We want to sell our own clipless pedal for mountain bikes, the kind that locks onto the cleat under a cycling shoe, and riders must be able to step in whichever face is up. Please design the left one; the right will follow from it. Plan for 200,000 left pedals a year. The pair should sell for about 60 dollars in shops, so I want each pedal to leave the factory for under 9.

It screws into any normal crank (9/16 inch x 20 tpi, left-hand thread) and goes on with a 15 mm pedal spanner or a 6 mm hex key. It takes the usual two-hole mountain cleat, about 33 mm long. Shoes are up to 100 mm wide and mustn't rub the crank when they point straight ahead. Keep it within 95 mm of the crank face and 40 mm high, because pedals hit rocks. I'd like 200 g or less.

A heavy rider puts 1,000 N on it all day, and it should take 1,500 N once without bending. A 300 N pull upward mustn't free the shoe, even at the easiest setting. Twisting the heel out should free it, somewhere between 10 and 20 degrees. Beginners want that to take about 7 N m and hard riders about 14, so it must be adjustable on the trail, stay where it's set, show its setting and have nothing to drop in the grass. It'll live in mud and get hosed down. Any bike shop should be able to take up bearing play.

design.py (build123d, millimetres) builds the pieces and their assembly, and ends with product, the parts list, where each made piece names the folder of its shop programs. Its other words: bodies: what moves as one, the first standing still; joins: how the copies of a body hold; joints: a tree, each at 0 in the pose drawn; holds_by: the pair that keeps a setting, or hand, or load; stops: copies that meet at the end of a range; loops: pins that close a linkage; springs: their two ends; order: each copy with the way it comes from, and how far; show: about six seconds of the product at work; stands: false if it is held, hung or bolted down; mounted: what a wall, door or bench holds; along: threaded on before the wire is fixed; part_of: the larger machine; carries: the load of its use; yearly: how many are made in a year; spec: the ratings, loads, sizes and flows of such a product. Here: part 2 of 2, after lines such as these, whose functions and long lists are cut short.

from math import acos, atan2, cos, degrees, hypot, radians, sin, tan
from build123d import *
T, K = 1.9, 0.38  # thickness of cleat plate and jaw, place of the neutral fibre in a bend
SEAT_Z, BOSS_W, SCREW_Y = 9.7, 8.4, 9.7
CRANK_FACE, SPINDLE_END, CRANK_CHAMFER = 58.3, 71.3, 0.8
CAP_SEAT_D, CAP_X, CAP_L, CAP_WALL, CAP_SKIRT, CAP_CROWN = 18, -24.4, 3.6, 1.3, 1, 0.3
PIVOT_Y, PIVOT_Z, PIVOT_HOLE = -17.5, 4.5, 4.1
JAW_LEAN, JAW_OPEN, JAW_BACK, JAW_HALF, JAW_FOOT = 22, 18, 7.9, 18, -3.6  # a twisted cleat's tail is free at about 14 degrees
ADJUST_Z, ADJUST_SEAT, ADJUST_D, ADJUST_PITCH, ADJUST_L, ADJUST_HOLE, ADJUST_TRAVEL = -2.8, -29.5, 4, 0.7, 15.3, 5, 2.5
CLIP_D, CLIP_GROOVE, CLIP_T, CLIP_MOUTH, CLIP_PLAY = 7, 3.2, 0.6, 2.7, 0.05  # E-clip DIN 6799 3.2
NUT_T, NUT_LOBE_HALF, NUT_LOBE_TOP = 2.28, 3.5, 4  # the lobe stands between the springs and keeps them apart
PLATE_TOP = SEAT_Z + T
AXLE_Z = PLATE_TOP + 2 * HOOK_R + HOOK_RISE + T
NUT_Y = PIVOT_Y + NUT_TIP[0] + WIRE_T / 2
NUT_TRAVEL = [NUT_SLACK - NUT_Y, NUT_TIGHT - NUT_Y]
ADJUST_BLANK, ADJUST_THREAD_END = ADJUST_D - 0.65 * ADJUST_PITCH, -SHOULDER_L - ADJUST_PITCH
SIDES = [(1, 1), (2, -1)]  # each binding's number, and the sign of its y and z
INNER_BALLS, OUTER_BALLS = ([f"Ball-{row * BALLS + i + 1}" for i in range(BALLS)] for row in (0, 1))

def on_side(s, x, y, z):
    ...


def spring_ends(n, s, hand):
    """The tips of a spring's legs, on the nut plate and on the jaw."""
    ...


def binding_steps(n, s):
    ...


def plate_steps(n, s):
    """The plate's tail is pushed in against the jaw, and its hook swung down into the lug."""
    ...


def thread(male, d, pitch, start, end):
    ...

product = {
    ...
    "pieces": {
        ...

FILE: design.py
        "Nut plate": {"folder": "nut_plate", "material": "steel C45", "finish": "zinc steel",
                      "threads": [thread(False, ADJUST_D, ADJUST_PITCH, (0, 0, 0), (0, 0, NUT_T))]},
        "Tab washer": {"folder": "tab_washer", "material": "steel C45", "finish": "zinc steel"},
        "Tension screw": {"folder": "tension_screw", "material": "bolt steel 23MnB4", "finish": "zinc steel",
                          "threads": [thread(True, ADJUST_D, ADJUST_PITCH, (0, 0, ADJUST_THREAD_END), (0, 0, -ADJUST_L))]},
        "Clip": {"bought": f"DIN6799 {CLIP_GROOVE}"},
    },
    "bodies": {
        "spindle": ["Spindle-1", "Cone-1", "Keyed washer-1", "Locknut-1"],
        "cage": ["Body-1", "Seal-1", "Cap-1", *INNER_BALLS, *OUTER_BALLS, *[f"Plate screw-{n + 1}" for n in range(4)],
                 *[f"{piece}-{n}" for piece in ("Cup", "Cleat plate", "Pivot bolt", "Right spring", "Left spring", "Spring sleeve", "Tab washer") for n, _ in SIDES]],
        **{f"{piece.lower()} {n}": [f"{piece}-{n}"] for piece in ("Jaw", "Nut plate") for n, _ in SIDES},
        **{f"tension screw {n}": [f"Tension screw-{n}", f"Clip-{n}"] for n, _ in SIDES},
    },
    "joins": [*[[copy, "Body-1", "press"] for copy in ("Cup-1", "Cup-2", "Seal-1")], ["Cap-1", "Body-1", "snap"],
              *[[f"Clip-{n}", f"Tension screw-{n}", "snap"] for n, _ in SIDES],
              *[[f"Pivot bolt-{n}", "Body-1", "glue"] for n, _ in SIDES]],  # thread locker
    "joints": [
        {"name": "spin", "type": "hinge", "on": "spindle", "moves": "cage", "at": [0, 0, AXLE_Z], "axis": [1, 0, 0]},
        *[{"name": f"open {n}", "type": "hinge", "on": "cage", "moves": f"jaw {n}", "at": on_side(s, 0, PIVOT_Y, PIVOT_Z), "axis": [1, 0, 0], "range": [0, JAW_OPEN]} for n, s in SIDES],
        # The springs seat the screw's square between the washer's ramps: four clicks a turn
        *[{"name": f"tension {n}", "type": "hinge", "on": "cage", "moves": f"tension screw {n}", "at": on_side(s, 0, ADJUST_SEAT, ADJUST_Z), "axis": [0, s, 0],
           "range": [-travel * 360 / ADJUST_PITCH for travel in NUT_TRAVEL], "holds_by": [f"Tension screw-{n}", f"Tab washer-{n}"]} for n, s in SIDES],
        *[{"name": f"pointer {n}", "type": "screw", "pitch": ADJUST_PITCH, "on": f"tension screw {n}", "moves": f"nut plate {n}", "at": on_side(s, 0, NUT_Y, ADJUST_Z), "axis": [0, s, 0],
           "range": [travel * 360 / ADJUST_PITCH for travel in NUT_TRAVEL[::-1]]} for n, s in SIDES],
    ],
    "loops": [{"between": ["cage", f"nut plate {n}"], "type": "slot", "at": on_side(s, 0, NUT_Y + NUT_T / 2, -SEAT_Z - T / 2), "axis": [0, 0, 1], "along": [0, 1, 0]} for n, s in SIDES],
    "stops": [*[{"joint": f"open {n}", "at": 0, "between": [f"Jaw-{n}", f"Cleat plate-{n}"]} for n, _ in SIDES],
              *[{"joint": f"open {n}", "at": JAW_OPEN, "between": [f"Jaw-{n}", "Body-1"]} for n, _ in SIDES],
              *[{"joint": f"pointer {n}", "at": end * 360 / ADJUST_PITCH, "between": [f"Nut plate-{n}", stop]}
                for n, _ in SIDES for end, stop in zip(NUT_TRAVEL, ("Body-1", f"Tension screw-{n}"))]],
    "springs": [spring_ends(n, s, hand) for n, s in SIDES for hand in (1, -1)],
    "order": [
        {"put": ["Body-1"]},
        {"put": ["Cup-1"], "from": [1, 0, 0], "travel": 35},
        {"put": ["Cup-2"], "from": [-1, 0, 0], "travel": 20},
        *[step for steps in (binding_steps, plate_steps) for side in SIDES for step in steps(*side)],
        # Grease holds each row of balls in its cup until its cone is in
        *[{"put": INNER_BALLS[first::2], "from": [1, 0, 0], "travel": 35} for first in (0, 1)],
        {"put": ["Seal-1"], "from": [1, 0, 0], "travel": 10},
        {"put": ["Spindle-1"], "from": [1, 0, 0], "travel": 80},
        *[{"put": OUTER_BALLS[first::2], "from": [-1, 0, 0], "travel": 20} for first in (0, 1)],
        *[{"put": [copy], "from": [-1, 0, 0], "travel": 20} for copy in ("Cone-1", "Keyed washer-1", "Locknut-1", "Cap-1")],
    ],
    "show": [{"move": {"open 1": JAW_OPEN}, "seconds": 0.8}, {"move": {"open 1": 0}, "seconds": 0.3},
             {"move": {"tension 1": 720}, "seconds": 1.3}, {"move": {"spin": 180}, "seconds": 1.2},
             {"move": {"open 2": JAW_OPEN}, "seconds": 0.8}, {"move": {"open 2": 0}, "seconds": 0.3},
             {"move": {"spin": 360, "tension 1": 0}, "seconds": 1.3}],
    "stands": False,
    "mounted": ["Spindle-1"],
    "part_of": "bicycle",
    "carries": [{"on": ["Cleat plate-1"], "newtons": 1000}],  # on the plate's flat, while the shoe keeps the cage from turning

    "spec": {"size": [SPINDLE_END - CAP_X, 65, 35], "grams": 199,
             "loads": [{"on": "Cleat plate-1", "newtons": 1000, "way": [0, 0, -1], "at": on_side(1, 0, 0, PLATE_TOP)},
                       *[{"joint": f"open {n}", "newtons": 300} for n, _ in SIDES]],
             "mates": [["Spindle-1", "9/16-20 LH"]],
             "work": [{"drive": f"tension {n}", "by": "hand", "out": f"pointer {n}", "travel": ADJUST_TRAVEL * 360 / ADJUST_PITCH} for n, _ in SIDES]},
}
